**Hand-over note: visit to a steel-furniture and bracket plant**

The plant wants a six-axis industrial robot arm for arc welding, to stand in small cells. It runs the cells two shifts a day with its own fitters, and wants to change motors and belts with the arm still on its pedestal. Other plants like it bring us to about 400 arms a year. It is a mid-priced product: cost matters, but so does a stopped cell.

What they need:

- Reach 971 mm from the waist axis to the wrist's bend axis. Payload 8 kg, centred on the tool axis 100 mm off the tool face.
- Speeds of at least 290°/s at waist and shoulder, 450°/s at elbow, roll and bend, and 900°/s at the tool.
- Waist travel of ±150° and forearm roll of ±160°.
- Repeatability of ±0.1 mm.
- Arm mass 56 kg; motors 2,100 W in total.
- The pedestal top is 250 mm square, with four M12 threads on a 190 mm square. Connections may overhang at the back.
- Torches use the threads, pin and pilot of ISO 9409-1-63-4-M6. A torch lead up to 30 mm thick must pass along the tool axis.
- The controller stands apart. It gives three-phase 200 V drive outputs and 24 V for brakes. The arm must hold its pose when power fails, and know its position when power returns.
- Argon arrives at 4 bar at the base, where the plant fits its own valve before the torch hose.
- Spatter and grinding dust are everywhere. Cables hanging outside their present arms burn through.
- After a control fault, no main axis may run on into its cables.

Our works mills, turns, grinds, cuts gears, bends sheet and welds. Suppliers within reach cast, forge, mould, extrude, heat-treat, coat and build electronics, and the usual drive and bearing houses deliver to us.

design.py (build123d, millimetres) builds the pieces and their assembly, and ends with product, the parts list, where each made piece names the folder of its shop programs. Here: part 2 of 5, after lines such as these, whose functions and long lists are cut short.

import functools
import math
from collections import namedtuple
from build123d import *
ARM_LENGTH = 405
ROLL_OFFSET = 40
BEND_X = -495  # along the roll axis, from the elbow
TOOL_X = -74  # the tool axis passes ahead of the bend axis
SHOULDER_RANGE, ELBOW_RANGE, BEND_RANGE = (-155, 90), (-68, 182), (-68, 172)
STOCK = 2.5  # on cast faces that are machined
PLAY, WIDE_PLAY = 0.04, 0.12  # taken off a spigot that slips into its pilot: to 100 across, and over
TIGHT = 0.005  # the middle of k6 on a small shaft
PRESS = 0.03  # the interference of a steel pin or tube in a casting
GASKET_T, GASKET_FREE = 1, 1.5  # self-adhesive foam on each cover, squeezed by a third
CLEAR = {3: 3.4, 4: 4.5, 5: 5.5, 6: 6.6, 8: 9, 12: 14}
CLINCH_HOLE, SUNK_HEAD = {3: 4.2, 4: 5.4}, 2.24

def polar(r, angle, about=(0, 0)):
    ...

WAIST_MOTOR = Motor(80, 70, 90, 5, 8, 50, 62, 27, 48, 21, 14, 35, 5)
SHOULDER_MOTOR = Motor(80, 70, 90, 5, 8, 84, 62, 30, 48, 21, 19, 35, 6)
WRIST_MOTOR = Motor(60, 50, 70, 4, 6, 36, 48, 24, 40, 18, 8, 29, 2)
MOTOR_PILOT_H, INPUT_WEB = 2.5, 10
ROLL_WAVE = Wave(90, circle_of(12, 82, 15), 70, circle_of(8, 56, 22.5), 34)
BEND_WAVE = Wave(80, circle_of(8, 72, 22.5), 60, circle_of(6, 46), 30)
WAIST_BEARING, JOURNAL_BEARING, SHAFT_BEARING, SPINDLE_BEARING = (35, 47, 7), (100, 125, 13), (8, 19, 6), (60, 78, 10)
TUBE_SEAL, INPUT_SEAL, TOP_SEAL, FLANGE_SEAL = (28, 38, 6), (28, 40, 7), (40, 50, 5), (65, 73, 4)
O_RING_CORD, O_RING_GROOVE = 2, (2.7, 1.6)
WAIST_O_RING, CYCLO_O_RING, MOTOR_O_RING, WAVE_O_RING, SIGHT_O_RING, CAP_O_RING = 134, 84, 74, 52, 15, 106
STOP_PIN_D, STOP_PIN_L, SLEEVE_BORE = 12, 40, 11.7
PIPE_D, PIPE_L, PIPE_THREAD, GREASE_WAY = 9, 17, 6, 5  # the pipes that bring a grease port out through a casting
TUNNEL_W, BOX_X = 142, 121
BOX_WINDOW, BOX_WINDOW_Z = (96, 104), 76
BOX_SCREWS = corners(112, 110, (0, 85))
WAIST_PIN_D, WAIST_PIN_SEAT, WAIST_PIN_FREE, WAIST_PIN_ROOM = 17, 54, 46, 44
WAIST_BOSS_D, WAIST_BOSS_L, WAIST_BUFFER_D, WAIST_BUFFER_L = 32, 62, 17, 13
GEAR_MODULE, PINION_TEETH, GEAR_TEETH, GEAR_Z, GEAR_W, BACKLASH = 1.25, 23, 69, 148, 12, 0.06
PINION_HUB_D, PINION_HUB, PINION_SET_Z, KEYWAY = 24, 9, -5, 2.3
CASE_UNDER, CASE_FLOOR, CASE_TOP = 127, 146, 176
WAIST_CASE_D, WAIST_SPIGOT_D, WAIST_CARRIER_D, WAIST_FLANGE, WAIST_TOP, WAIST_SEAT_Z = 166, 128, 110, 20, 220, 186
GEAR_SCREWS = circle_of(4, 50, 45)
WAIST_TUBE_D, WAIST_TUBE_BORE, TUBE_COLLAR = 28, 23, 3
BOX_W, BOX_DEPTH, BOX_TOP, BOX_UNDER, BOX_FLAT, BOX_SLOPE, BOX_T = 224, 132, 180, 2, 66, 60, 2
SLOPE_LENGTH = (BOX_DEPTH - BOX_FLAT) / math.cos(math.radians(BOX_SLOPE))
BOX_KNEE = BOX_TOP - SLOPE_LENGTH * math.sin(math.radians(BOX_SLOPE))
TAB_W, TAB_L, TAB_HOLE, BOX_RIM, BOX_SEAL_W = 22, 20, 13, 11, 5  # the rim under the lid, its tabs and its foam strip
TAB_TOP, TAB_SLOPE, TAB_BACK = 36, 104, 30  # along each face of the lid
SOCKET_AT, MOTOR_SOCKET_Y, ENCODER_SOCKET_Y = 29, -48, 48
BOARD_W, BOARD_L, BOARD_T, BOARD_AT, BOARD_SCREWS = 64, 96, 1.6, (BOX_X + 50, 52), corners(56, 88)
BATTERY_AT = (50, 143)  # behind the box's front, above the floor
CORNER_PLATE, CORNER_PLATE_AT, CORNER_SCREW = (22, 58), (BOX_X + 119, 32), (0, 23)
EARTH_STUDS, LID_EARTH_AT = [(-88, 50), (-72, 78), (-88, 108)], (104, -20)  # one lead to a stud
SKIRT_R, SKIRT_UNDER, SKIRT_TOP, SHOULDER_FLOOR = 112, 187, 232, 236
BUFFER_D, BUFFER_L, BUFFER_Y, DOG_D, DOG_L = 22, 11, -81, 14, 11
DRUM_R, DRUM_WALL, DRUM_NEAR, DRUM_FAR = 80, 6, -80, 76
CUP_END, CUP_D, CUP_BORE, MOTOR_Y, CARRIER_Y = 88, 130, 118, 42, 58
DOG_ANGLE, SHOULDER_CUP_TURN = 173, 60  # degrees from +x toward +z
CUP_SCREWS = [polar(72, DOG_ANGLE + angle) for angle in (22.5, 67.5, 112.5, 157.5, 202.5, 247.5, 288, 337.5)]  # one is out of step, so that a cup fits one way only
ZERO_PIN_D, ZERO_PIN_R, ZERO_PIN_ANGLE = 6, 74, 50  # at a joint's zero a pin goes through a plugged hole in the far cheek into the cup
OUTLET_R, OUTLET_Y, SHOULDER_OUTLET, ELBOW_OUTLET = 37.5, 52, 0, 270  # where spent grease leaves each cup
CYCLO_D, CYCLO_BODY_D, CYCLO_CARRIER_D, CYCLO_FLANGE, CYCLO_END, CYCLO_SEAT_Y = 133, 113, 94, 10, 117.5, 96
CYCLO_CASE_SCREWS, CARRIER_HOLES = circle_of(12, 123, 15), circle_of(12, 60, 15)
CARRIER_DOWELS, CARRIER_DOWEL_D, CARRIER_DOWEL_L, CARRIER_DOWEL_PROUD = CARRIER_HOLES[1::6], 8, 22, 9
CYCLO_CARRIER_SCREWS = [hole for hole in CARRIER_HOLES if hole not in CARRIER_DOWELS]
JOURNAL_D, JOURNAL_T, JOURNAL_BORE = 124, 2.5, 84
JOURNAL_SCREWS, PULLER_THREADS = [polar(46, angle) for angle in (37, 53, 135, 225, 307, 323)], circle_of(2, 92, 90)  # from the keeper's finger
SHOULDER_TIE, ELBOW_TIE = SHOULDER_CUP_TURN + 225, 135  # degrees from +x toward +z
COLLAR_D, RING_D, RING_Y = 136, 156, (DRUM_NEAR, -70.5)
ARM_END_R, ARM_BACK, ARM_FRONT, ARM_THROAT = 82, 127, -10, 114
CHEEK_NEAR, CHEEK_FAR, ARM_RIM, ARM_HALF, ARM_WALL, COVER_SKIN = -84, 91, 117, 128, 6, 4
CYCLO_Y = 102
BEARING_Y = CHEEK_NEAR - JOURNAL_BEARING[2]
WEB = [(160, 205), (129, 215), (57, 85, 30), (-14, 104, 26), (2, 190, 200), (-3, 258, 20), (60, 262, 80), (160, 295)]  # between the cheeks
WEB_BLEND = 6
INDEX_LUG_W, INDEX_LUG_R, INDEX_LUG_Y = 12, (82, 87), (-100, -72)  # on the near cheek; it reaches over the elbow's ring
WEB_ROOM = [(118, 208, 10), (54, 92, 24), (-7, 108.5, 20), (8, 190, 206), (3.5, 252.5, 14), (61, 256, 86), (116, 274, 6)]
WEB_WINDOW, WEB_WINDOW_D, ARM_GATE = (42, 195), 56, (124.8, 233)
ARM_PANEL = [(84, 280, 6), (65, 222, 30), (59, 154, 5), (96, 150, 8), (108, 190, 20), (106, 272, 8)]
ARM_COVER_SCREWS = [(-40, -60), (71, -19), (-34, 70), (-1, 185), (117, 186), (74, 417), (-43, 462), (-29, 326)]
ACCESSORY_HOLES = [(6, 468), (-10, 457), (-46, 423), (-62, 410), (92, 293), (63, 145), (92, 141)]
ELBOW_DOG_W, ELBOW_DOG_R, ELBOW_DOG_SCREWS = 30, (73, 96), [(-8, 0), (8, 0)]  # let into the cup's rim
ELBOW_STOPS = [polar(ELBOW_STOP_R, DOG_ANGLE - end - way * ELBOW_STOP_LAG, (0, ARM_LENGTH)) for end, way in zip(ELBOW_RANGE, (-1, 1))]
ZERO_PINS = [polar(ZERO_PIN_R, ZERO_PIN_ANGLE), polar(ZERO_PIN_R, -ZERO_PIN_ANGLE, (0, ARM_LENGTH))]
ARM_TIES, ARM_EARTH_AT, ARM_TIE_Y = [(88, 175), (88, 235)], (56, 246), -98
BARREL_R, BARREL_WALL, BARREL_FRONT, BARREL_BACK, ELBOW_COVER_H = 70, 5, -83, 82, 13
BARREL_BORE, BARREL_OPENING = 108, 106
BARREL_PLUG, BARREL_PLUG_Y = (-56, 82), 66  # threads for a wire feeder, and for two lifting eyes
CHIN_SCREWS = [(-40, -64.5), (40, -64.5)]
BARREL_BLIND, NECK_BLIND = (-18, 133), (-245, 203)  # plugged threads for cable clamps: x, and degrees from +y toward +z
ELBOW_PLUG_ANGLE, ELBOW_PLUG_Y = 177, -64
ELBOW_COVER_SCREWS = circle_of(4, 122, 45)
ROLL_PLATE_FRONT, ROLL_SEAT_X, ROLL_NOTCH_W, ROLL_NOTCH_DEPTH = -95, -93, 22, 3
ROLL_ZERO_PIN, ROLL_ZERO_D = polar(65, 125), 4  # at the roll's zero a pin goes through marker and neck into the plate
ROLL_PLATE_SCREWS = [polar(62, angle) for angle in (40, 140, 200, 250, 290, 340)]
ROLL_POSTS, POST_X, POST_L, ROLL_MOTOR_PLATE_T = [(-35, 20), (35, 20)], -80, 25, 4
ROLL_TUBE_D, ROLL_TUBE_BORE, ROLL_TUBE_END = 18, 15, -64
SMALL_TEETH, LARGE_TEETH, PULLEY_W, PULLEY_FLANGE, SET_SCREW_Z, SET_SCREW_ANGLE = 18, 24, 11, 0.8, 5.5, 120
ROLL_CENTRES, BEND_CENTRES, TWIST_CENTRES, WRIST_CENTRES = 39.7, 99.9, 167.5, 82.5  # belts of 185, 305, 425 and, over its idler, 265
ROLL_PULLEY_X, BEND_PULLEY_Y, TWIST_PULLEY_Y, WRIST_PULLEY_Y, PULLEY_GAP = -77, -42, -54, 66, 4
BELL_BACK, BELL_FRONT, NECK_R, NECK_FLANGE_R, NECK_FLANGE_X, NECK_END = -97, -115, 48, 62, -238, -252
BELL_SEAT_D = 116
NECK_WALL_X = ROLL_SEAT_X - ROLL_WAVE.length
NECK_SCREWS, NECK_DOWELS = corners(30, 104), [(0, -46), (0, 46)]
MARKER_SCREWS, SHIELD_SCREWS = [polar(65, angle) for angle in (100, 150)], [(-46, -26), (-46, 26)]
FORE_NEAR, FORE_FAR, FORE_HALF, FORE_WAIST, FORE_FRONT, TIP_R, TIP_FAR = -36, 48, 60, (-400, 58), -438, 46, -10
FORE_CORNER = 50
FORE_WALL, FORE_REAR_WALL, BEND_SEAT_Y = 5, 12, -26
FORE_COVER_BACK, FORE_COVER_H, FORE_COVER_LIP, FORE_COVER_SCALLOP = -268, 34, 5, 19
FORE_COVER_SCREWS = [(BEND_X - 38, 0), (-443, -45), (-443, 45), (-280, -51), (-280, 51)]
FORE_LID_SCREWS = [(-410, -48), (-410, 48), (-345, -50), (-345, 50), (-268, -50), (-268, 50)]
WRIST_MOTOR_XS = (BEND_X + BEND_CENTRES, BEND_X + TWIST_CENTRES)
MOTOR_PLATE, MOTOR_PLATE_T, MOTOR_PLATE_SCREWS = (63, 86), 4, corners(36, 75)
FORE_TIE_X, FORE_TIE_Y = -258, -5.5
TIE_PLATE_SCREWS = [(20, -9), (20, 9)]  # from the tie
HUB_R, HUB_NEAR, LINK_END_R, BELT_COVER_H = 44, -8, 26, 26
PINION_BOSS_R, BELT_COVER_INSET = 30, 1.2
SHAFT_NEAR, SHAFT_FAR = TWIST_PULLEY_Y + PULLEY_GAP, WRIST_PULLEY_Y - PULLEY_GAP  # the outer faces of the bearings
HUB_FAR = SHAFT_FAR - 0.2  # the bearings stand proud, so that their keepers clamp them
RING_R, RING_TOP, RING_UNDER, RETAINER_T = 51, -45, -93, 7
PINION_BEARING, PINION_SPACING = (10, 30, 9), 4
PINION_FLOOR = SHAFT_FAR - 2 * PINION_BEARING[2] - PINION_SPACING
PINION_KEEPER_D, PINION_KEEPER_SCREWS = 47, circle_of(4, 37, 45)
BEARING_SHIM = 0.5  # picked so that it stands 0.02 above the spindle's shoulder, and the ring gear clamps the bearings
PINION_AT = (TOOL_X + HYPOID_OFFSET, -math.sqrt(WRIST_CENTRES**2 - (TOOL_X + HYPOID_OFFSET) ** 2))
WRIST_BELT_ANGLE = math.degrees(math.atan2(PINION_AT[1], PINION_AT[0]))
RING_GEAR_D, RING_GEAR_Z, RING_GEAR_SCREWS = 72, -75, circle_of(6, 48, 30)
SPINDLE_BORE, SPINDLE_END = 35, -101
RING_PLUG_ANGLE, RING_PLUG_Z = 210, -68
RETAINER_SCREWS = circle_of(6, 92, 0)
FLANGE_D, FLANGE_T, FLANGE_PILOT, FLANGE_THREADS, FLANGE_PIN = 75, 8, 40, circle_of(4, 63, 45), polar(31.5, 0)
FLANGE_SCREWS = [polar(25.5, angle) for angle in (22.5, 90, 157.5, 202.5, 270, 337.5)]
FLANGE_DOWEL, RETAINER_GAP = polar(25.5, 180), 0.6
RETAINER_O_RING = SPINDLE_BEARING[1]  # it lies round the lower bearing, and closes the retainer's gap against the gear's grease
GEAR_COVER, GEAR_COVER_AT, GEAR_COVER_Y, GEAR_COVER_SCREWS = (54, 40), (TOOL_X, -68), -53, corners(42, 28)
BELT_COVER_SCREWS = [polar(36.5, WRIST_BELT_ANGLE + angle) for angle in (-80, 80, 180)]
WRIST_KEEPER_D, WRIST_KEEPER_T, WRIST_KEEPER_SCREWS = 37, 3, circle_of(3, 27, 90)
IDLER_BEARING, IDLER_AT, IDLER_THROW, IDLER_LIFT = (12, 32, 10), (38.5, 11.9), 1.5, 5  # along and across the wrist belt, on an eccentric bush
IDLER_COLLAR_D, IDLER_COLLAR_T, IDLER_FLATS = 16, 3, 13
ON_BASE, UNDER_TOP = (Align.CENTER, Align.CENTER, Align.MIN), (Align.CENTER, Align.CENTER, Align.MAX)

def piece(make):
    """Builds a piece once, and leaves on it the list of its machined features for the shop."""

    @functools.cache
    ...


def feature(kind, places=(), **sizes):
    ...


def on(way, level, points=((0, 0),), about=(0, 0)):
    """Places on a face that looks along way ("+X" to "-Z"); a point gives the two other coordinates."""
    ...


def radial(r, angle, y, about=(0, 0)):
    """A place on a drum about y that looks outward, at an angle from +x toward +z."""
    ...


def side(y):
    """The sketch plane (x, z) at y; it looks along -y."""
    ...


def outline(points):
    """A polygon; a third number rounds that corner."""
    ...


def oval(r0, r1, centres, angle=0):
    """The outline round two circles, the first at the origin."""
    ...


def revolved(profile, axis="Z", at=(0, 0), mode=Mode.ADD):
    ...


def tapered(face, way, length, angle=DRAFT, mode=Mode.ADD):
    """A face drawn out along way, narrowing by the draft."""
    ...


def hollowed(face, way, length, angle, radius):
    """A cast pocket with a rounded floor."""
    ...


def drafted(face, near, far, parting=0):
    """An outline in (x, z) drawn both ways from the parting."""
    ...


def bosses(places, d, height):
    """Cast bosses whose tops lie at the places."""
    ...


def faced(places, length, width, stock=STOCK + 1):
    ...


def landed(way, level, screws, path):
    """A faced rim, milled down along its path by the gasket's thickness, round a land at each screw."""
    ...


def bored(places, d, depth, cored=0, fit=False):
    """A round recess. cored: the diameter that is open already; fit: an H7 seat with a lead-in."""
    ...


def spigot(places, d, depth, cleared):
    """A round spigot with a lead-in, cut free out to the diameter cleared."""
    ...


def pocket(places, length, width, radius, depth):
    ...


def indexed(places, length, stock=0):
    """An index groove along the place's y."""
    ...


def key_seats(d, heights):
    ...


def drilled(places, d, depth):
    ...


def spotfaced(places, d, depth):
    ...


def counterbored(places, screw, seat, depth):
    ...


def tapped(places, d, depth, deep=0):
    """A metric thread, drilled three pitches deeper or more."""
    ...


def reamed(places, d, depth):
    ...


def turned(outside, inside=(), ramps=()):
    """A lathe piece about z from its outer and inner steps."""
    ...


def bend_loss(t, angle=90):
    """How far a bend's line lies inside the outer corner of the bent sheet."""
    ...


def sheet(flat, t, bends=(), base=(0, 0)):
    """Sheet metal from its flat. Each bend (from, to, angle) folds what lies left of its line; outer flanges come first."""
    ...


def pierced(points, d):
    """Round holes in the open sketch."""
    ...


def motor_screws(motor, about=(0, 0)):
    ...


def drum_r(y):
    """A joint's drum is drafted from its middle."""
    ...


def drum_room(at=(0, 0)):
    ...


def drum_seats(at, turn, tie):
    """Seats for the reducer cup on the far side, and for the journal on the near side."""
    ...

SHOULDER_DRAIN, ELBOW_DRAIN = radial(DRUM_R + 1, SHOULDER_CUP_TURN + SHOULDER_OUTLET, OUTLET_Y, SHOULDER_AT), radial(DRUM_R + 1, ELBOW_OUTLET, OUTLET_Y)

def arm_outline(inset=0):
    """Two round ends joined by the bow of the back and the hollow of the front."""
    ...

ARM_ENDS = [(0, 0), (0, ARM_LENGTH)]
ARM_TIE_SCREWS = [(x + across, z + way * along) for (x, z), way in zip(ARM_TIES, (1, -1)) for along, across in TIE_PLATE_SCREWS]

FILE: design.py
def index_lug(inner):
    """The lug's section on the cheek's inner face, from a radius outward."""
    low, high = ARM_LENGTH - INDEX_LUG_W / 2, ARM_LENGTH + INDEX_LUG_W / 2
    return side(CHEEK_NEAR) * outline([(-inner, low), (-inner, high), (-INDEX_LUG_R[1], high, 2), (-INDEX_LUG_R[1], low, 2)])


@functools.cache
def lower_arm_skin():
    rim = ARM_RIM + STOCK
    with BuildSketch() as pads:
        with Locations((22, -10), (22, ARM_LENGTH + 10)):
            Circle(102)
        add(arm_outline(5), mode=Mode.INTERSECT)
    with BuildPart() as skin:
        drafted(arm_outline(), -rim, rim)
        for way, sign, floor, seat in (("-Y", -1, ARM_WALL - CHEEK_NEAR, -BEARING_Y), ("+Y", 1, ARM_WALL + CHEEK_FAR, CYCLO_Y)):
            hollowed(side(sign * rim) * arm_outline(8), (0, -sign, 0), rim - floor, 2, 3)
            for pad in pads.faces():
                tapered(side(sign * (floor - 1)) * pad, (0, sign, 0), seat + STOCK - floor + 1, 3)
            bosses(on(way, sign * rim, [(x, z if sign < 0 else ARM_LENGTH - z) for x, z in ARM_COVER_SCREWS]), 11, rim - floor + 1)
        bosses(on("-Y", ARM_TIE_Y - 2, [*ARM_TIE_SCREWS, ARM_EARTH_AT]), 11, 11)
        bosses(on("+Y", rim, ELBOW_STOPS), STOP_PIN_D + 9, rim - CHEEK_FAR - ARM_WALL + 1)
        bosses(on("+Y", rim, ZERO_PINS), 15, rim - CYCLO_Y)
        tapered(index_lug(ARM_END_R - 5), (0, -1, 0), CHEEK_NEAR - INDEX_LUG_Y[0], 3)
        extrude(index_lug(ARM_END_R - 5), INDEX_LUG_Y[1] - CHEEK_NEAR + 1, dir=(0, 1, 0))
    return skin.part


@functools.cache
def lower_arm_room():
    """The room between the cheeks, and the hollow of the web."""
    with BuildPart() as room:
        drafted(outline([(-110, -110), (WEB[0][0], -110), *WEB, (WEB[-1][0], ARM_LENGTH + 110), (-110, ARM_LENGTH + 110)]), CHEEK_NEAR, CHEEK_FAR)
        fillet(room.faces().filter_by(Plane.XZ).edges().filter_by_position(Axis.X, -ARM_END_R, WEB[0][0] - 10).filter_by_position(Axis.Z, 0, ARM_LENGTH), WEB_BLEND)
        tapered(index_lug(INDEX_LUG_R[0]), (0, 1, 0), INDEX_LUG_Y[1] - CHEEK_NEAR, mode=Mode.SUBTRACT)
        drafted(outline(WEB_ROOM), CHEEK_NEAR, CHEEK_FAR)
        r = WEB_WINDOW_D / 2
        revolved([(0, -ARM_RIM), (r - 1, -ARM_RIM), (r + 2, 0), (r - 1, ARM_RIM), (0, ARM_RIM)], "Y", WEB_WINDOW)
        bosses(on("-Y", -ARM_RIM, ARM_ENDS), JOURNAL_BEARING[1] - 7, ARM_RIM + CHEEK_NEAR + 1)
    return room.part


@piece
def make_lower_arm():
    with BuildPart() as arm:
        add(lower_arm_skin())
        add(lower_arm_room(), mode=Mode.SUBTRACT)
        middle, size = [((ARM_BACK - ARM_END_R) / 2, ARM_LENGTH / 2)], (ARM_BACK + ARM_END_R, ARM_LENGTH + 2 * ARM_END_R)
        pocket(on("+X", ARM_GATE[0] + 6, [(10, ARM_GATE[1])]), 44, 46, 10, 6)
        # far cheek: the reducers
        faced(on("+Y", ARM_RIM, middle), *size)
        bored(on("+Y", ARM_RIM, ARM_ENDS), CYCLO_D + 2, ARM_RIM - CYCLO_Y)
        bored(on("+Y", CYCLO_Y, ARM_ENDS), CYCLO_BODY_D, CYCLO_Y - CHEEK_FAR + 1, fit=True)
        for end in ARM_ENDS:
            tapped(on("+Y", CYCLO_Y, CYCLO_CASE_SCREWS, end), 5, 13)
        tapped(on("+Y", ARM_RIM, [(x, ARM_LENGTH - z) for x, z in ARM_COVER_SCREWS]), 4, 8)
        reamed(on("+Y", ARM_RIM, ELBOW_STOPS), STOP_PIN_D - PRESS, ARM_RIM - CHEEK_FAR + 1)
        tapped(on("+Y", ARM_RIM, ZERO_PINS), 8, 10)
        reamed(on("+Y", ARM_RIM, ZERO_PINS), ZERO_PIN_D, ARM_RIM - CHEEK_FAR + 1)
        # near cheek: the bearings and the cable way
        faced(on("-Y", -ARM_RIM, middle), *size)
        bored(on("-Y", BEARING_Y - STOCK - 0.5, ARM_ENDS), JOURNAL_BEARING[1] + 5, STOCK + 0.5, cored=112)
        bored(on("-Y", BEARING_Y, ARM_ENDS), JOURNAL_BEARING[1], JOURNAL_BEARING[2] + 1, cored=112, fit=True)
        tapped(on("-Y", -ARM_RIM, ARM_COVER_SCREWS), 4, 8)
        spotfaced(on("-Y", ARM_TIE_Y - 3, [*ARM_TIE_SCREWS, ARM_EARTH_AT]), 14, 3)
        tapped(on("-Y", ARM_TIE_Y, [*ARM_TIE_SCREWS, ARM_EARTH_AT]), 4, 8)
    return arm.part


@functools.cache
def arm_cover_skin():
    rim, depth = STOCK - ARM_RIM, ARM_HALF - ARM_RIM + STOCK
    with BuildPart() as skin:
        tapered(side(rim) * arm_outline(2.5), (0, -1, 0), depth, 3)
        fillet(skin.faces().sort_by(Axis.Y)[0].edges(), 4)
        tapered(side(-ARM_HALF) * outline(ARM_PANEL), (0, -1, 0), 0.8, 30)
        hollowed(side(rim) * arm_outline(8), (0, -1, 0), depth - COVER_SKIN, 3, 2.5)
        bosses(on("+Y", rim, ARM_COVER_SCREWS), 12, depth - COVER_SKIN + 0.5)
        bosses(on("+Y", 7 - ARM_HALF, ACCESSORY_HOLES), 11, 3.5)
    return skin.part


@piece
def make_arm_cover():
    with BuildPart() as cover:
        add(arm_cover_skin())
        faced(on("+Y", -ARM_RIM, [((ARM_BACK - ARM_END_R) / 2, ARM_LENGTH / 2)]), ARM_BACK + ARM_END_R, ARM_LENGTH + 2 * ARM_END_R)
        landed("+Y", -ARM_RIM, ARM_COVER_SCREWS, side(-ARM_RIM) * arm_outline(5).outer_wire())
        counterbored(on("-Y", -ARM_HALF, ARM_COVER_SCREWS), 4, 5, ARM_HALF - ARM_RIM)
        tapped(on("-Y", -ARM_HALF, ACCESSORY_HOLES), 5, 9)  # for the clamps of a torch cable
    return cover.part


def round_roll(r, x, angle):
    return Rot(angle, 0, 0) * on("+Y", r, [(x, 0)])[0]


ELBOW_PLUG_SEATS = [Pos(0, 0, ROLL_OFFSET) * round_roll(BARREL_R, *BARREL_BLIND), radial(drum_r(-ELBOW_PLUG_Y), ELBOW_PLUG_ANGLE, ELBOW_PLUG_Y)]
NECK_BLIND_SEAT = round_roll(NECK_FLANGE_R, *NECK_BLIND)
EYE_SEATS = on("-Y", -BARREL_PLUG_Y, [BARREL_PLUG]) + on("+Y", BARREL_PLUG_Y, [BARREL_PLUG])


@functools.cache
def elbow_housing_skin():
    front, back = BARREL_FRONT - STOCK, BARREL_BACK + STOCK
    with BuildPart() as skin:
        drafted(outline([(front - 1, -90), (back + 1, -90), (back + 1, 150), (front - 1, 150)]), -80, 80)
        revolved([(0, front - 2), (BARREL_R, front - 2), (BARREL_R, back + 2), (0, back + 2)], "X", (0, ROLL_OFFSET), Mode.INTERSECT)
        near, far = RING_Y[1] - STOCK, DRUM_FAR + STOCK
        revolved([(0, near), (drum_r(-near), near), (drum_r(0), 0), (drum_r(far), far), (0, far)], "Y")
        bosses(on("-Y", DRUM_NEAR - STOCK), COLLAR_D + 2 * STOCK, 12)
        chin = ROLL_OFFSET - BARREL_R - 2
        drafted(outline([(front - 1, chin, 4), (-50, chin), (-50, 10), (front - 1, 10)]), -48, 48)
        bosses([seat * Pos(0, 0, 2) for seat in EYE_SEATS], 22, 26)
    return skin.part


@functools.cache
def elbow_housing_room():
    with BuildPart() as room:
        r, front, back = BARREL_R - BARREL_WALL, BARREL_BORE / 2 - STOCK, BARREL_OPENING / 2
        revolved([(0, BARREL_FRONT - 37), (front, BARREL_FRONT - 35), (front, BARREL_FRONT + 12), (r, BARREL_FRONT + 12, 3), (r, BARREL_BACK - 12, 3),
                  (back, BARREL_BACK - 12), (back, BARREL_BACK + 35), (0, BARREL_BACK + 37)], "X", (0, ROLL_OFFSET))
        Box(400, 114, 400, mode=Mode.INTERSECT)
        drum_room()
    return room.part


@piece
def make_elbow_housing():
    roll = (0, ROLL_OFFSET)
    with BuildPart() as elbow:
        add(elbow_housing_skin())
        add(elbow_housing_room(), mode=Mode.SUBTRACT)
        drum_seats((0, 0), 0, ELBOW_TIE)
        drilled([ELBOW_DRAIN], PIPE_D + 1, 12)
        spigot(on("-Y", DRUM_NEAR), COLLAR_D, RING_Y[1] - DRUM_NEAR, 2 * DRUM_R + 4)
        spotfaced([seat * Pos(0, 0, 3) for seat in EYE_SEATS], 24, 3)
        tapped(EYE_SEATS, 8, 24)
        tapped(ELBOW_PLUG_SEATS, 4, 7)
        # front, notched for the roll motor
        faced(on("-X", BARREL_FRONT, [roll]), 2 * BARREL_R + 4, 2 * BARREL_R + 8, STOCK + 2)
        bored(on("-X", BARREL_FRONT, [roll]), BARREL_BORE, 20, cored=BARREL_BORE - 10, fit=True)
        pocket(on("-X", BARREL_FRONT, [(0, ROLL_OFFSET + ROLL_CENTRES)]), 50, 46, 7, 16)
        tapped(on("-X", BARREL_FRONT, ROLL_PLATE_SCREWS, roll), 5, 18)
        tapped(on("-X", BARREL_FRONT, CHIN_SCREWS, roll), 4, 8)
        faced(on("+X", BARREL_BACK, [roll]), 2 * BARREL_R + 4, 2 * BARREL_R + 4, STOCK + 2)
        tapped(on("+X", BARREL_BACK, ELBOW_COVER_SCREWS, roll), 4, 14)
    return elbow.part


@functools.cache
def elbow_cover_skin():
    rim, top = -GASKET_T - STOCK, ELBOW_COVER_H
    with BuildPart() as skin:
        revolved([(BARREL_R - 14, rim), (BARREL_R, rim), (BARREL_R - 1, top - 3, 6), (0, top), (0, top - COVER_SKIN), (BARREL_R - 15, top - 2.5 - COVER_SKIN, 3)])
    return skin.part


@piece
def make_elbow_cover():
    with BuildPart() as cover:
        add(elbow_cover_skin())
        faced(on("-Z", -GASKET_T), 2 * BARREL_R + 2, 2 * BARREL_R + 2)
        landed("-Z", -GASKET_T, ELBOW_COVER_SCREWS, Wire.make_circle(BARREL_R - 7, Plane.XY.offset(-GASKET_T)))
        counterbored(on("+Z", ELBOW_COVER_H, ELBOW_COVER_SCREWS), 4, ELBOW_COVER_H - 5, ELBOW_COVER_H + GASKET_T)
    return cover.part


@functools.cache
def neck_skin():
    with BuildPart() as skin:
        back, end = BELL_BACK + STOCK, NECK_END - STOCK
        drafted(outline([(end - 1, -90), (back + 1, -90), (back + 1, 90), (end - 1, 90)]), -80, 80)
        revolved([(0, back + 2), (BARREL_R, back + 2), (BARREL_R, BELL_FRONT - 1.5), (55, BELL_FRONT - 3, 4), (NECK_R, BELL_FRONT - 13, 25), (NECK_R, NECK_FLANGE_X + 2, 8),
                  (NECK_FLANGE_R, NECK_FLANGE_X, 3), (NECK_FLANGE_R, end - 2), (0, end - 2)], "X", mode=Mode.INTERSECT)
    return skin.part


@functools.cache
def neck_room():
    with BuildPart() as room:
        r, wall = NECK_R - 5, NECK_WALL_X - 10
        revolved([(0, wall), (r, wall, 6), (r, NECK_FLANGE_X + 8, 6), (34, NECK_FLANGE_X, 4), (34, NECK_END - 70), (0, NECK_END - 72)], "X")
        revolved([(0, NECK_WALL_X + STOCK), (32, NECK_WALL_X + STOCK), (32.5, BELL_BACK - 10), (62, BELL_BACK - 10, 4), (63, BELL_BACK + 35), (0, BELL_BACK + 37)], "X")
    return room.part


@piece
def make_neck():
    with BuildPart() as neck:
        add(neck_skin())
        add(neck_room(), mode=Mode.SUBTRACT)
        faced(on("+X", BELL_BACK), 2 * BARREL_R + 2, 2 * BARREL_R + 2, STOCK + 2)
        feature("underside", on("+X", BELL_FRONT), d=BELL_SEAT_D, outside=2 * BARREL_R)
        revolved([(BELL_SEAT_D / 2, BELL_FRONT), (BARREL_R + 1, BELL_FRONT), (BARREL_R + 1, BELL_FRONT - 6), (BELL_SEAT_D / 2, BELL_FRONT - 6)], "X", mode=Mode.SUBTRACT)
        bored(on("+X", BELL_BACK - 9), ROLL_WAVE.case_d + 4, 3, cored=60)
        bored(on("+X", BELL_BACK - 12), ROLL_WAVE.output_d, BELL_BACK - 12 - NECK_WALL_X, fit=True)
        bored(on("+X", NECK_WALL_X), ROLL_TUBE_D + 8, TUBE_COLLAR, fit=True)
        drilled(on("+X", NECK_WALL_X - TUBE_COLLAR), ROLL_TUBE_D + 0.5, 8)
        drilled(on("+X", NECK_WALL_X, ROLL_WAVE.output_screws), CLEAR[4], 10)
        tapped(on("+X", BELL_BACK, MARKER_SCREWS), 3, BELL_BACK - BELL_FRONT + 1.5)
        reamed(on("+X", BELL_BACK, [ROLL_ZERO_PIN]), ROLL_ZERO_D, BELL_BACK - BELL_FRONT + 1)
        faced(on("-X", NECK_END), 2 * NECK_FLANGE_R + 2, 2 * NECK_FLANGE_R + 2, STOCK + 2)
        spotfaced(on("-X", NECK_WALL_X - 11, ROLL_WAVE.output_screws), 10, 3)
        tapped(on("-X", NECK_END, NECK_SCREWS), 6, 17)
        reamed(on("-X", NECK_END, NECK_DOWELS), 5, 7)
        tapped(on("-X", NECK_END, SHIELD_SCREWS), 3, 6)
        tapped([NECK_BLIND_SEAT], 4, 5.5)
    return neck.part


def forearm_outline(back, inset=0, corner=3):
    """The forearm from the side: its round tip, flanks that widen to the waist, and on to x = back."""
    run = FORE_WAIST[0] - BEND_X
    lean = math.degrees(math.atan2(FORE_WAIST[1], run) - math.asin(TIP_R / math.hypot(run, FORE_WAIST[1])))
    nose = BEND_X - (TIP_R - inset) / math.sin(math.radians(lean))
    waist = (FORE_WAIST[0] - nose) * math.tan(math.radians(lean))
    half = FORE_HALF - inset
    return outline([(nose, 0, TIP_R - inset), (FORE_WAIST[0], -waist, 300), (back - inset, -half, corner), (back - inset, half, corner), (FORE_WAIST[0], waist, 300)])


FORE_TIE_SCREWS = [(FORE_TIE_X - along, across) for along, across in TIE_PLATE_SCREWS]


def motor_bay():
    front, rear, half = FORE_FRONT + 1 + FORE_WALL, NECK_END - FORE_REAR_WALL + 1, FORE_HALF - 2 - FORE_WALL
    shape = [(front, half - 2, 33), (-322, half - 1, 6), (-312, 42, 6), (rear, 42, 6)]
    return outline([(x, -z, r) for x, z, r in shape] + shape[::-1])


@functools.cache
def forearm_skin():
    near, far, back = FORE_NEAR - STOCK, FORE_FAR + STOCK, NECK_END + STOCK + 2
    with BuildPart(mode=Mode.PRIVATE) as height:
        tapered(side(near) * outline([(FORE_FRONT - 1, -66, FORE_CORNER), (-200, -66), (-200, 66), (FORE_FRONT - 1, 66, FORE_CORNER)]), (0, 1, 0), far - near + 1)
        with Locations(*on("+Y", near, [(BEND_X, 0)])):
            Box(300, 200, TIP_FAR - near, align=ON_BASE)
    with BuildPart(mode=Mode.PRIVATE) as bay:
        floor = FORE_NEAR + 8
        tapered(side(far) * motor_bay(), (0, -1, 0), far - floor)
        fillet(bay.faces().sort_by(Axis.Y)[0].edges(), 3)
    with BuildPart() as skin:
        tapered(side(near) * forearm_outline(back), (0, 1, 0), far - near)
        add(height.part, mode=Mode.INTERSECT)
        add(bay.part, mode=Mode.SUBTRACT)
        bosses(on("+Y", far, FORE_LID_SCREWS[:4]), 10, far - floor + 1)
        bosses(on("+Y", FORE_TIE_Y, FORE_TIE_SCREWS), 11, FORE_TIE_Y - floor + 1)
    return skin.part


@piece
def make_forearm():
    bend, middle = (BEND_X, 0), (BEND_X - TIP_R + NECK_END) / 2
    with BuildPart() as forearm:
        add(forearm_skin())
        # near side: motor plates and cover
        faced(on("-Y", FORE_NEAR, [(middle, 0)]), NECK_END - BEND_X + TIP_R + 12, 2 * FORE_HALF + 2)
        pocket(on("-Y", FORE_NEAR, [(sum(WRIST_MOTOR_XS) / 2 + 2, 0)]), TWIST_CENTRES - BEND_CENTRES + WRIST_MOTOR.frame + 8, WRIST_MOTOR.frame + 2, 10, 12)
        for x in WRIST_MOTOR_XS:
            tapped(on("-Y", FORE_NEAR, MOTOR_PLATE_SCREWS, (x, 0)), 4, 10)
        tapped(on("-Y", FORE_NEAR, FORE_COVER_SCREWS), 4, 8)
        # far side: lid, and the seat of the bend reducer
        faced(on("+Y", FORE_FAR, [((FORE_FRONT + NECK_END) / 2, 0)]), NECK_END - FORE_FRONT + 12, 2 * FORE_HALF + 2)
        tapped(on("+Y", FORE_FAR, FORE_LID_SCREWS), 4, 8)
        bored(on("+Y", TIP_FAR, [bend]), BEND_WAVE.case_d, TIP_FAR - BEND_SEAT_Y, fit=True)
        bored(on("+Y", BEND_SEAT_Y, [bend]), 44, BEND_SEAT_Y - FORE_NEAR + 0.5)
        tapped(on("+Y", BEND_SEAT_Y, BEND_WAVE.case_screws, bend), 3, 11.5)
        spotfaced(on("+Y", FORE_TIE_Y + 1, FORE_TIE_SCREWS), 14, 3)
        tapped(on("+Y", FORE_TIE_Y - 2, FORE_TIE_SCREWS), 4, 8)
        # screw pockets above and below, and the face that meets the neck
        for way, sign in (("+Z", 1), ("-Z", -1)):
            pocket(on(way, sign * (FORE_HALF + 1), [(NECK_END - FORE_REAR_WALL - 22, y) for y, z in NECK_SCREWS if z > 0]), 44, 17, 3.5, 15)
        indexed(on("+Z", TIP_R - 0.5, [(BEND_X, TIP_FAR - 3)]), 10, 1)
        faced(on("+X", NECK_END, [((FORE_NEAR + FORE_FAR) / 2, 0)]), FORE_FAR - FORE_NEAR + 4, 2 * FORE_HALF + 2, STOCK + 3)
        bored(on("+X", NECK_END), 40, FORE_REAR_WALL + 2)
        drilled(on("+X", NECK_END, NECK_SCREWS), CLEAR[6], FORE_REAR_WALL)
        for dowel_at, d in zip(NECK_DOWELS, (5, 5.1)):
            reamed(on("+X", NECK_END, [dowel_at]), d, 7)
    return forearm.part


@functools.cache
def forearm_cover_skin():
    rim, depth = FORE_NEAR + STOCK, FORE_COVER_H + GASKET_T + STOCK
    with BuildPart(mode=Mode.PRIVATE) as hollow:
        tapered(side(rim) * forearm_outline(FORE_COVER_BACK, 2.5 + COVER_SKIN, 20), (0, -1, 0), depth - COVER_SKIN, 4)
        fillet(hollow.faces().sort_by(Axis.Y)[0].edges(), 17)
        with Locations(*on("-Y", rim, FORE_COVER_SCREWS)):
            Cone(12.5, 14, depth, align=ON_BASE, mode=Mode.SUBTRACT)
    with BuildPart() as skin:
        tapered(side(rim) * forearm_outline(FORE_COVER_BACK, 2.5, 24), (0, -1, 0), depth, 4)
        fillet(skin.faces().sort_by(Axis.Y)[0].edges(), 21)
        tapered(side(rim) * forearm_outline(FORE_COVER_BACK, 0, 10), (0, -1, 0), FORE_COVER_LIP + GASKET_T + STOCK + 1, 3)
        add(hollow.part, mode=Mode.SUBTRACT)
    return skin.part


@piece
def make_forearm_cover():
    rim = FORE_NEAR - GASKET_T
    with BuildPart() as cover:
        add(forearm_cover_skin())
        faced(on("+Y", FORE_NEAR, [((BEND_X - TIP_R + FORE_COVER_BACK) / 2, 0)]), FORE_COVER_BACK - BEND_X + TIP_R + 2, 2 * FORE_HALF + 2)
        landed("+Y", FORE_NEAR, FORE_COVER_SCREWS, side(FORE_NEAR) * forearm_outline(FORE_COVER_BACK, 4, 10).outer_wire())
        bored(on("-Y", rim - FORE_COVER_H, FORE_COVER_SCREWS), FORE_COVER_SCALLOP, FORE_COVER_H - FORE_COVER_LIP)
        drilled(on("-Y", rim - FORE_COVER_LIP, FORE_COVER_SCREWS), CLEAR[4], FORE_COVER_LIP + GASKET_T)
    return cover.part


WRIST_MIDDLE, WRIST_FACE = [tuple((v + HUB_R - PINION_BOSS_R) / 2 for v in PINION_AT)], (140, 140)


def bulged(face, centre, r, blend):
    """A face with a circle blended into its edge."""
    with BuildSketch() as sketch:
        add(face)
        with Locations(centre):
            Circle(r)
        fillet([v for v in sketch.vertices() if abs(math.dist(tuple(v)[:2], centre) - r) < 0.001 and face.outer_wire().distance_to(v) < 0.001], blend)
    return sketch.face()


def wrist_outline(inset=0):
    return bulged(oval(HUB_R - inset, LINK_END_R - inset, WRIST_CENTRES, WRIST_BELT_ANGLE), PINION_AT, PINION_BOSS_R - inset, 12 + inset)


@functools.cache
def wrist_body_skin():
    with BuildPart() as skin:
        far, under = HUB_FAR + STOCK, RING_UNDER - STOCK
        drafted(outline([(-140, under - 0.5), (0, under - 0.5), (0, 0), (-140, 0)]), -60, 60)
        revolved([(0, under - 2), (RING_R, under - 2), (RING_R, RING_TOP - 3, 14), (0, RING_TOP + 2)], "Z", (TOOL_X, 0), Mode.INTERSECT)
        with BuildSketch(side(0), mode=Mode.PRIVATE) as pad:
            with Locations(GEAR_COVER_AT):
                RectangleRounded(GEAR_COVER[0] + 4, GEAR_COVER[1] + 3, 7)
        tapered(pad.sketch.face(), (0, -1, 0), STOCK - GEAR_COVER_Y)
        forearm = oval(TIP_R + 2.4, FORE_WAIST[1] + 3, FORE_WAIST[0] - BEND_X, BEND_RANGE[0])
        tapered(side(-60) * forearm, (0, 1, 0), 60 + HUB_NEAR, mode=Mode.SUBTRACT)
        drafted(wrist_outline(), HUB_NEAR, far)
        bosses(on("-Y", HUB_NEAR - STOCK), 2 * HUB_R - 2, 4)
        revolved([(17, far), (18, 14, 3), (30.5, 14, 3), (32, far)], "Y", mode=Mode.SUBTRACT)
    return skin.part


@functools.cache
def wrist_body_room():
    with BuildPart() as room:
        r = RING_GEAR_D / 2 + 1 - STOCK
        revolved([(0, RING_UNDER - 32), (r, RING_UNDER - 30), (r, RING_TOP - 11, 3), (19, RING_TOP - 11), (19, RING_TOP + 75), (0, RING_TOP + 76)], "Z", (TOOL_X, 0))
    return room.part


RING_PLUG = Pos(TOOL_X, 0, RING_PLUG_Z) * Rot(0, 0, RING_PLUG_ANGLE) * on("+X", RING_R)[0]
IDLER_SEAT = on("+Y", HUB_FAR)[0] * Rot(0, 0, -WRIST_BELT_ANGLE) * Pos(IDLER_AT)

@piece
def make_wrist_body():
    tool, seat, recess = (TOOL_X, 0), BEND_SEAT_Y + BEND_WAVE.length, O_RING_GROOVE[1] - RETAINER_GAP
    with BuildPart() as wrist:
        add(wrist_body_skin())
        add(wrist_body_room(), mode=Mode.SUBTRACT)
        # far side: bearings of the cross shaft and the hypoid pinion
        faced(on("+Y", HUB_FAR, WRIST_MIDDLE), *WRIST_FACE)
        for shaft, bore, floor, way, end, screws in (((0, 0), SHAFT_BEARING[1], SHAFT_FAR - SHAFT_BEARING[2], 14, seat, WRIST_KEEPER_SCREWS),
                                                     (PINION_AT, PINION_BEARING[1], PINION_FLOOR, 20, 24, PINION_KEEPER_SCREWS)):
            bored(on("+Y", HUB_FAR, [shaft]), bore, HUB_FAR - floor, fit=True)
            drilled(on("+Y", floor, [shaft]), way, floor - end)
            tapped(on("+Y", HUB_FAR, screws, shaft), 3, 8)
        spotfaced(on("+Y", seat + 12, BEND_WAVE.output_screws), 8, 4)
        tapped(on("+Y", HUB_FAR, BELT_COVER_SCREWS), 4, 8)
        tapped([IDLER_SEAT * Pos(IDLER_THROW, 0)], 5, 13.5)
        # near side: the seat on the bend reducer, and the sight hole
        bored(on("-Y", HUB_NEAR - STOCK - 0.5), 2 * HUB_R + 1, STOCK + 0.5)
        bored(on("-Y", HUB_NEAR), BEND_WAVE.output_d, seat - HUB_NEAR, fit=True)
        drilled(on("-Y", seat, BEND_WAVE.output_screws), CLEAR[4], 8)
        faced(on("-Y", GEAR_COVER_Y, [GEAR_COVER_AT]), GEAR_COVER[0] + 6, GEAR_COVER[1] + 6)
        drilled(on("-Y", GEAR_COVER_Y, [(TOOL_X, PINION_AT[1])]), 14, 20)
        bored(on("-Y", GEAR_COVER_Y, [(TOOL_X, PINION_AT[1])]), SIGHT_O_RING + 2 * O_RING_CORD, O_RING_GROOVE[1])
        tapped(on("-Y", GEAR_COVER_Y, GEAR_COVER_SCREWS, GEAR_COVER_AT), 3, 7)
        # the ring: spindle bearings, gear chamber and top seal
        faced(on("-Z", RING_UNDER, [tool]), 2 * RING_R + 2, 2 * RING_R + 2)
        bored(on("-Z", RING_UNDER, [tool]), RETAINER_O_RING + 3 * O_RING_CORD, recess, cored=64)
        bored(on("-Z", RING_UNDER + recess, [tool]), SPINDLE_BEARING[1], RING_GEAR_Z - RING_UNDER - recess, cored=64, fit=True)
        bored(on("-Z", RING_GEAR_Z, [tool]), RING_GEAR_D + 2, RING_TOP - 9 - RING_GEAR_Z, cored=34)
        bored(on("-Z", RING_TOP - 9, [tool]), TOP_SEAL[1], TOP_SEAL[2], cored=34, fit=True)
        bored(on("+Z", RING_TOP + 60, [tool]), TOP_SEAL[0] + 3, 65, cored=34)
        indexed(on("+Z", HUB_R, [(0, HUB_NEAR + 3)]), 10, 0.5)
        tapped(on("-Z", RING_UNDER, RETAINER_SCREWS, tool), 3, 8)
        tapped([RING_PLUG], 6, 17)
    return wrist.part


BELT_COVER_Y = HUB_FAR + GASKET_T


def belt_room():
    """Round both pulleys, the idler and the pinion's keeper."""
    pulleys, idler = oval(30, LINK_END_R - 6.5, WRIST_CENTRES, WRIST_BELT_ANGLE), (IDLER_SEAT.position.X, IDLER_SEAT.position.Z)
    return bulged(bulged(pulleys, idler, IDLER_BEARING[1] / 2 + IDLER_THROW + 1, 4), PINION_AT, PINION_KEEPER_D / 2 + 1, 4)


@functools.cache
def belt_cover_skin():
    rim, depth = HUB_FAR - STOCK, BELT_COVER_H + GASKET_T + STOCK
    with BuildPart() as skin:
        tapered(side(rim) * wrist_outline(BELT_COVER_INSET), (0, 1, 0), depth, 1.5)
        fillet(skin.faces().sort_by(Axis.Y)[-1].edges(), 5)
        hollowed(side(rim) * belt_room(), (0, 1, 0), depth - COVER_SKIN, 1.5, 2)
    return skin.part


@piece
def make_belt_cover():
    with BuildPart() as cover:
        add(belt_cover_skin())
        faced(on("-Y", HUB_FAR, WRIST_MIDDLE), *WRIST_FACE)
        landed("-Y", HUB_FAR, BELT_COVER_SCREWS, side(HUB_FAR) * wrist_outline(7.5).outer_wire())
        counterbored(on("+Y", BELT_COVER_Y + BELT_COVER_H, BELT_COVER_SCREWS), 4, BELT_COVER_H - 5, BELT_COVER_H + GASKET_T)
    return cover.part


# ================================================================ turned pieces
def round_cup(r, angle, z):
    return Rot(0, 0, -angle) * on("+X", r, [(0, z)])[0]


DOG, DOG_SEAT = (round_cup(r, DOG_ANGLE, (DRUM_FAR + CUP_END) / 2) for r in (DRUM_R - 0.6, ELBOW_DOG_R[0]))
CUP_OUTLETS = {angle: round_cup((CUP_D - WIDE_PLAY) / 2, angle, OUTLET_Y) for angle in (SHOULDER_OUTLET, ELBOW_OUTLET)}


def cup_body(outlet, zero):
    """What both cups share; outlet and zero are the angles of the grease outlet and of the pin hole."""
    pilot, seal = MOTOR_Y + MOTOR_PILOT_H + 0.5, CARRIER_Y - INPUT_SEAL[2]
    turned([(CUP_D - WIDE_PLAY, MOTOR_Y, DRUM_FAR), (2 * DRUM_R - 0.6, DRUM_FAR, CUP_END)],
           [(SHOULDER_MOTOR.pilot, MOTOR_Y, pilot), (32, pilot, seal), (INPUT_SEAL[1], seal, CARRIER_Y), (CYCLO_CARRIER_D, CARRIER_Y, CARRIER_Y + 5), (CUP_BORE, CARRIER_Y + 5, CUP_END)])
    counterbored(on("+Z", CUP_END, [(x, -z) for x, z in CUP_SCREWS]), 6, 6.5, CUP_END - DRUM_FAR)
    reamed(on("+Z", CUP_END, [polar(ZERO_PIN_R, -zero)]), ZERO_PIN_D, 8)
    tapped(on("-Z", pilot, CYCLO_CARRIER_SCREWS), 8, 15.5)
    reamed(on("+Z", CARRIER_Y, CARRIER_DOWELS), CARRIER_DOWEL_D - PRESS, CARRIER_Y - pilot + 1)
    tapped(on("-Z", MOTOR_Y, motor_screws(SHOULDER_MOTOR)), 5, 10)
    drilled(on("+Z", CARRIER_Y, [polar(OUTLET_R, -outlet)]), GREASE_WAY - 1, CARRIER_Y - OUTLET_Y - 1)
    tapped([CUP_OUTLETS[outlet]], PIPE_THREAD, 8, CUP_D / 2 - OUTLET_R + 1)


@piece
def make_reducer_cup():
    with BuildPart() as cup:
        cup_body(SHOULDER_OUTLET, ZERO_PIN_ANGLE - SHOULDER_CUP_TURN)
        spotfaced([DOG * Pos(0, 0, 1)], DOG_D + 1, 1)
        tapped([DOG], 6, 11)
    return cup.part


@piece
def make_elbow_cup():
    slot = DRUM_R - ELBOW_DOG_R[0]
    with BuildPart() as cup:
        cup_body(ELBOW_OUTLET, -ZERO_PIN_ANGLE)
        pocket([DOG_SEAT * Pos(0, 0, slot)], ELBOW_DOG_W + 0.3, CUP_END - DRUM_FAR + 16, 6.5, slot)
        tapped([DOG_SEAT * Pos(p) for p in ELBOW_DOG_SCREWS], 6, 14)
    return cup.part


@piece
def make_elbow_dog():
    length = ELBOW_DOG_R[1] - ELBOW_DOG_R[0]
    with BuildPart() as dog:
        Box(ELBOW_DOG_W, CUP_END - DRUM_FAR, length, align=ON_BASE)
        drilled(on("+Z", length, ELBOW_DOG_SCREWS), CLEAR[6], length)
    return dog.part


@piece
def make_journal():
    with BuildPart() as journal:
        turned([(JOURNAL_D, -DRUM_NEAR, JOURNAL_T - DRUM_NEAR), (JOURNAL_BEARING[0] + 5, JOURNAL_T - DRUM_NEAR, -CHEEK_NEAR), (JOURNAL_BEARING[0], -CHEEK_NEAR, -BEARING_Y)],
               [(JOURNAL_BORE, -DRUM_NEAR, -BEARING_Y)])
        drilled(on("+Z", -BEARING_Y, JOURNAL_SCREWS), CLEAR[4] + 0.3, DRUM_NEAR - BEARING_Y)
        tapped(on("+Z", -BEARING_Y, PULLER_THREADS), 4, 8)
    return journal.part


def gear_teeth(teeth, width):
    """Involute teeth of 20 degrees, cut into a blank from z = 0 up."""
    feature("hob", teeth=teeth, width=width)
    pitch_r = GEAR_MODULE * teeth / 2
    base_r, root_r, out_r = pitch_r * math.cos(math.radians(20)), pitch_r - 1.25 * GEAR_MODULE, pitch_r + 1.1 * GEAR_MODULE
    involute = lambda r: math.tan(math.acos(min(base_r / r, 1))) - math.acos(min(base_r / r, 1))
    half_gap = lambda r: math.degrees((math.pi * GEAR_MODULE / 2 + BACKLASH) / (2 * pitch_r) + involute(r) - involute(pitch_r))
    radii = [root_r + (out_r - root_r) * k / 5 for k in range(6)]
    with BuildSketch() as gap:
        with BuildLine():
            left, right = Spline(*[polar(r, half_gap(r)) for r in radii]), Spline(*[polar(r, -half_gap(r)) for r in radii])
            Line(left @ 0, right @ 0)
            Line(left @ 1, right @ 1)
        make_face()
    extrude([Rot(0, 0, 360 * (k + 0.5) / teeth) * gap.face() for k in range(teeth)], width, dir=(0, 0, 1), mode=Mode.SUBTRACT)


@piece
def make_waist_pinion():
    width, bore, key = GEAR_W + 1, WAIST_MOTOR.shaft_d, WAIST_MOTOR.key
    with BuildPart() as pinion:
        turned([(PINION_HUB_D, -PINION_HUB, 0), (GEAR_MODULE * (PINION_TEETH + 2), 0, width)], [(bore, -PINION_HUB, width)])
        gear_teeth(PINION_TEETH, width)
        Box(bore / 2 + KEYWAY, key, 40, align=(Align.MIN, Align.CENTER, Align.CENTER), mode=Mode.SUBTRACT)  # DIN 6885
        tapped(on("+Y", PINION_HUB_D / 2, [(0, PINION_SET_Z)]), 4, 7)
    return pinion.part


@piece
def make_centre_gear():
    with BuildPart() as gear:
        turned([(GEAR_MODULE * (GEAR_TEETH + 2), 0, GEAR_W)], [(WAIST_BEARING[0], 0, GEAR_W)])
        gear_teeth(GEAR_TEETH, GEAR_W)
        counterbored(on("-Z", 0, GEAR_SCREWS), 4, 5.5, GEAR_W)
    return gear.part


@piece
def make_waist_tube():
    collar, low, high = WAIST_TOP + TUBE_COLLAR, CASE_UNDER, SHOULDER_FLOOR - 1
    with BuildPart() as tube:
        turned([(WAIST_TUBE_D, low, WAIST_TOP), (WAIST_TUBE_D + 4, WAIST_TOP, collar), (WAIST_TUBE_D + PRESS, collar, high)], [(WAIST_TUBE_BORE, low, high)], [low])
    return tube.part


@piece
def make_waist_stop_pin():
    """Turned from 18 mm bright bar, quenched and tempered to 1000 MPa as sold. It yields at 21 to 24 kN, and so spares the castings."""
    neck = WAIST_PIN_FREE - WAIST_BUFFER_L
    with BuildPart() as pin:
        turned([(WAIST_PIN_D, -WAIST_PIN_SEAT, neck), (STOP_PIN_D, neck, WAIST_PIN_FREE)])
    return pin.part


@piece
def make_roll_tube():
    collar, front = NECK_WALL_X - TUBE_COLLAR, NECK_WALL_X - 15
    with BuildPart() as tube:
        turned([(ROLL_TUBE_D, front, collar), (ROLL_TUBE_D + 7.9, collar, NECK_WALL_X), (ROLL_TUBE_D, NECK_WALL_X, ROLL_TUBE_END)], [(ROLL_TUBE_BORE, front, ROLL_TUBE_END)])
    return tube.part


@piece
def make_elbow_ring():
    with BuildPart() as ring:
        turned([(RING_D, *RING_Y)], [(COLLAR_D + 0.1, *RING_Y)])
    return ring.part


@piece
def make_roll_plate():
    with BuildPart() as plate:
        turned([(2 * BARREL_R - 1, ROLL_PLATE_FRONT, BARREL_FRONT), (BARREL_BORE - WIDE_PLAY, BARREL_FRONT, POST_X)], [(ROLL_WAVE.case_d, ROLL_PLATE_FRONT, ROLL_SEAT_X), (44, ROLL_SEAT_X, POST_X)])
        counterbored(on("-Z", ROLL_PLATE_FRONT, ROLL_PLATE_SCREWS), 5, 5.5, BARREL_FRONT - ROLL_PLATE_FRONT)
        tapped(on("-Z", ROLL_SEAT_X, ROLL_WAVE.case_screws), 3, 9)
        reamed(on("-Z", ROLL_PLATE_FRONT, [ROLL_ZERO_PIN]), ROLL_ZERO_D, 7)
        pocket(on("-X", 0.5 - BARREL_R, [(0, (ROLL_PLATE_FRONT + BARREL_FRONT) / 2)]), ROLL_NOTCH_W, 28, 6.5, ROLL_NOTCH_DEPTH)
        tapped(on("+Z", POST_X, ROLL_POSTS), 4, 8)
    return plate.part


SHAFT_HALF = (SHAFT_FAR - SHAFT_NEAR) / 2


@piece
def make_cross_shaft():
    end, shoulder, d = SHAFT_HALF + PULLEY_GAP + PULLEY_W, SHAFT_HALF - SHAFT_BEARING[2], SHAFT_BEARING[0]
    with BuildPart() as shaft:
        turned([(d + TIGHT, -end, -shoulder), (10, -shoulder, shoulder), (d + TIGHT, shoulder, end)])
        key_seats(d, (SET_SCREW_Z - end, end - SET_SCREW_Z))
    return shaft.part


@piece
def make_idler_bush():
    """Turned by its flats, it sets the wrist belt; its screw then clamps it through the bearing's inner ring."""
    d, under = IDLER_BEARING[0], IDLER_LIFT + IDLER_BEARING[2]
    top = under + IDLER_COLLAR_T
    with BuildPart() as bush:
        turned([(d - PLAY / 4, 0.5, under), (IDLER_COLLAR_D, under, top)])
        pocket(on("+Z", top, [(0, way * (IDLER_FLATS / 2 + 5)) for way in (-1, 1)]), 22, 10, 3.5, IDLER_COLLAR_T + 0.2)
        drilled(on("+Z", top, [(IDLER_THROW, 0)]), 5.2, top)
    return bush.part


BEARINGS_UNDER, SPINDLE_SHOULDER = RING_GEAR_Z - 2 * SPINDLE_BEARING[2], RING_GEAR_Z + BEARING_SHIM


@piece
def make_spindle():
    with BuildPart() as spindle:
        turned([(FLANGE_PILOT - PLAY, SPINDLE_END - 2, SPINDLE_END), (FLANGE_SEAL[0], SPINDLE_END, BEARINGS_UNDER), (SPINDLE_BEARING[0], BEARINGS_UNDER, SPINDLE_SHOULDER), (TOP_SEAL[0], SPINDLE_SHOULDER, RING_TOP)],
               [(SPINDLE_BORE, SPINDLE_END - 2, RING_TOP)], [SPINDLE_END, RING_TOP])
        tapped(on("+Z", SPINDLE_SHOULDER, RING_GEAR_SCREWS), 4, 7.5)
        tapped(on("-Z", SPINDLE_END, FLANGE_SCREWS), 4, 8)
        reamed(on("-Z", SPINDLE_END, [FLANGE_DOWEL]), 4, 6)
    return spindle.part


@piece
def make_wrist_retainer():
    under, top, lip = RING_UNDER - RETAINER_T, RING_UNDER - RETAINER_GAP, BEARINGS_UNDER - FLANGE_SEAL[2]
    with BuildPart() as retainer:
        turned([(2 * RING_R, under, top)], [(FLANGE_SEAL[0] + 1, under, lip), (FLANGE_SEAL[1], lip, BEARINGS_UNDER), (SPINDLE_BEARING[1], BEARINGS_UNDER, top)])
        counterbored(on("-Z", under, RETAINER_SCREWS), 3, 3.5, RETAINER_T)
        indexed(on("-Z", under, [(0, (FLANGE_D / 2 + RING_R) / 2)]), RING_R - FLANGE_D / 2 + 3)
    return retainer.part


@piece
def make_tool_flange():
    face = SPINDLE_END - FLANGE_T
    with BuildPart() as flange:
        turned([(FLANGE_D, face, SPINDLE_END)], [(FLANGE_PILOT, face, SPINDLE_END)])
        counterbored(on("-Z", face, FLANGE_SCREWS), 4, 4.5, FLANGE_T)
        tapped(on("-Z", face, FLANGE_THREADS), 6, FLANGE_T + 2)
        reamed(on("-Z", face, [FLANGE_PIN]), 6, FLANGE_T + 1)
        reamed(on("-Z", face, [FLANGE_DOWEL]), 4.1, FLANGE_T + 1)
        indexed(on("-Z", face, [(0, FLANGE_D / 2 - 1)]), 7)
    return flange.part


# ================================================================ sheet pieces
# The lid's three faces, inside: x runs from the box's front over the top and down the back.
LID_SLOPE = Pos(BOX_FLAT, 0, 0) * Rot(0, BOX_SLOPE, 0)
LID_BACK = LID_SLOPE * Pos(SLOPE_LENGTH, 0, 0) * Rot(0, 90 - BOX_SLOPE, 0)
LID_TABS = [Pos(TAB_TOP, 0, 0), LID_SLOPE * Pos(TAB_SLOPE, 0, 0), LID_BACK * Pos(TAB_BACK, 0, 0)]
LID_SCREWS = [tab * Pos(0, way * (BOX_W / 2 - TAB_HOLE), 0) for tab in LID_TABS for way in (-1, 1)]
SOCKETS = [LID_BACK * Pos(SOCKET_AT, y, BOX_T) for y in (MOTOR_SOCKET_Y, ENCODER_SOCKET_Y)]
LID, SHELL = Pos(BOX_X, 0, BOX_TOP), on("+X", BOX_X)[0]


@piece
def make_box_shell():
    """A rim runs all round under the lid. The slits at its corners and beside the floor are welded shut; they are drawn open"""
    t, loss, half, depth, top = BOX_T, bend_loss(BOX_T), BOX_W / 2, BOX_DEPTH - GASKET_T, BOX_TOP - GASKET_T
    wing, sill, low, rim, inner, root = half - 2 * loss, BOX_UNDER + 2 * loss, BOX_UNDER + 2 * t + 0.5, BOX_RIM - 2 * loss, half - BOX_RIM - 0.5, 2 * t + 0.5
    turns, lengths = (0, BOX_SLOPE, 90), (BOX_FLAT, SLOPE_LENGTH, BOX_KNEE - BOX_UNDER)
    edges = [Location((wing + face.position.X, BOX_TOP + face.position.Z), -turn) * Pos(0, -GASKET_T) for face, turn in zip((Location(), LID_SLOPE, LID_BACK), turns)]
    brow, knee = ((root + GASKET_T) * math.tan(math.radians(angle / 2)) for angle in (BOX_SLOPE, 90 - BOX_SLOPE))
    spans = [(start, length - end) for length, start, end in zip(lengths, (root, brow + 0.4, knee + 0.4), (brow + 0.4, knee + 0.4, 0))]
    spot = lambda edge, u, v: tuple((edge * Pos(u, v)).position)[:2]
    rims = [spot(edge, u, v) for edge, (start, end) in zip(edges, spans) for u, v in ((start, -root), (start, rim), (end, rim), (end, -root))]
    slant = [(BOX_RIM + 0.5, top + rim), (root, top + 0.4), (root, top - root)]
    mitre = [(wing + u, z) for u, z in slant] + [(half - u, z) for u, z in slant[::-1]]
    floor = [(0, sill - depth - rim), (inner, sill - depth - rim), (inner, sill - depth + root), (half - t - 0.8, sill - depth + root), (half - t - 0.8, sill - root), (inner, sill - root), (inner, low)]
    tabs = [edge * Pos(along, 0) for edge, along in zip(edges, (TAB_TOP, TAB_SLOPE, TAB_BACK))]
    with BuildSketch() as flat:
        add(outline([*floor, (inner + 1.5, low), (inner + 1.5, BOX_UNDER), *rims[-2:1:-1], *mitre, (0, top + rim)]))
        with Locations(*tabs):
            Rectangle(TAB_W, TAB_L - 2 * loss, align=(Align.CENTER, Align.MIN))
        pierced([tab * Pos(0, TAB_HOLE - 2 * loss) for tab in tabs], CLINCH_HOLE[4])
        mirror(about=Plane.YZ)
        with Locations((0, BOX_WINDOW_Z)):
            RectangleRounded(BOX_WINDOW[0] + 4, BOX_WINDOW[1] + 4, 14, mode=Mode.SUBTRACT)
        pierced(BOX_SCREWS, CLEAR[5])
        pierced([(-wing - BATTERY_AT[0], BATTERY_AT[1])], CLEAR[3])
        pierced([(BOX_X - wing - CORNER_PLATE_AT[0], CORNER_PLATE_AT[1] + CORNER_SCREW[1])], CLEAR[4])
        pierced([(BOARD_AT[1] + y, sill + BOX_X - BOARD_AT[0] - x) for x, y in BOARD_SCREWS], CLINCH_HOLE[3])
        pierced(EARTH_STUDS, 4)
    lines = [(spot(edge, start, -loss), spot(edge, end, -loss)) for edge, (start, end) in zip(edges, spans)] + [((half - loss, top - root), (half - loss, BOX_UNDER))]
    bends = [((inner, sill - depth + loss), (-inner, sill - depth + loss), 90), ((root - half, top - loss), (half - root, top - loss), 90)]
    bends += [bend for a, b in lines for bend in ((a, b, 90), ((-b[0], b[1]), (-a[0], a[1]), 90))]
    bends.append(((inner, BOX_UNDER + loss), (-inner, BOX_UNDER + loss), 90))
    with BuildPart() as shell:
        sheet(flat, t, bends, (0, BOX_TOP - 20))
    return shell.part
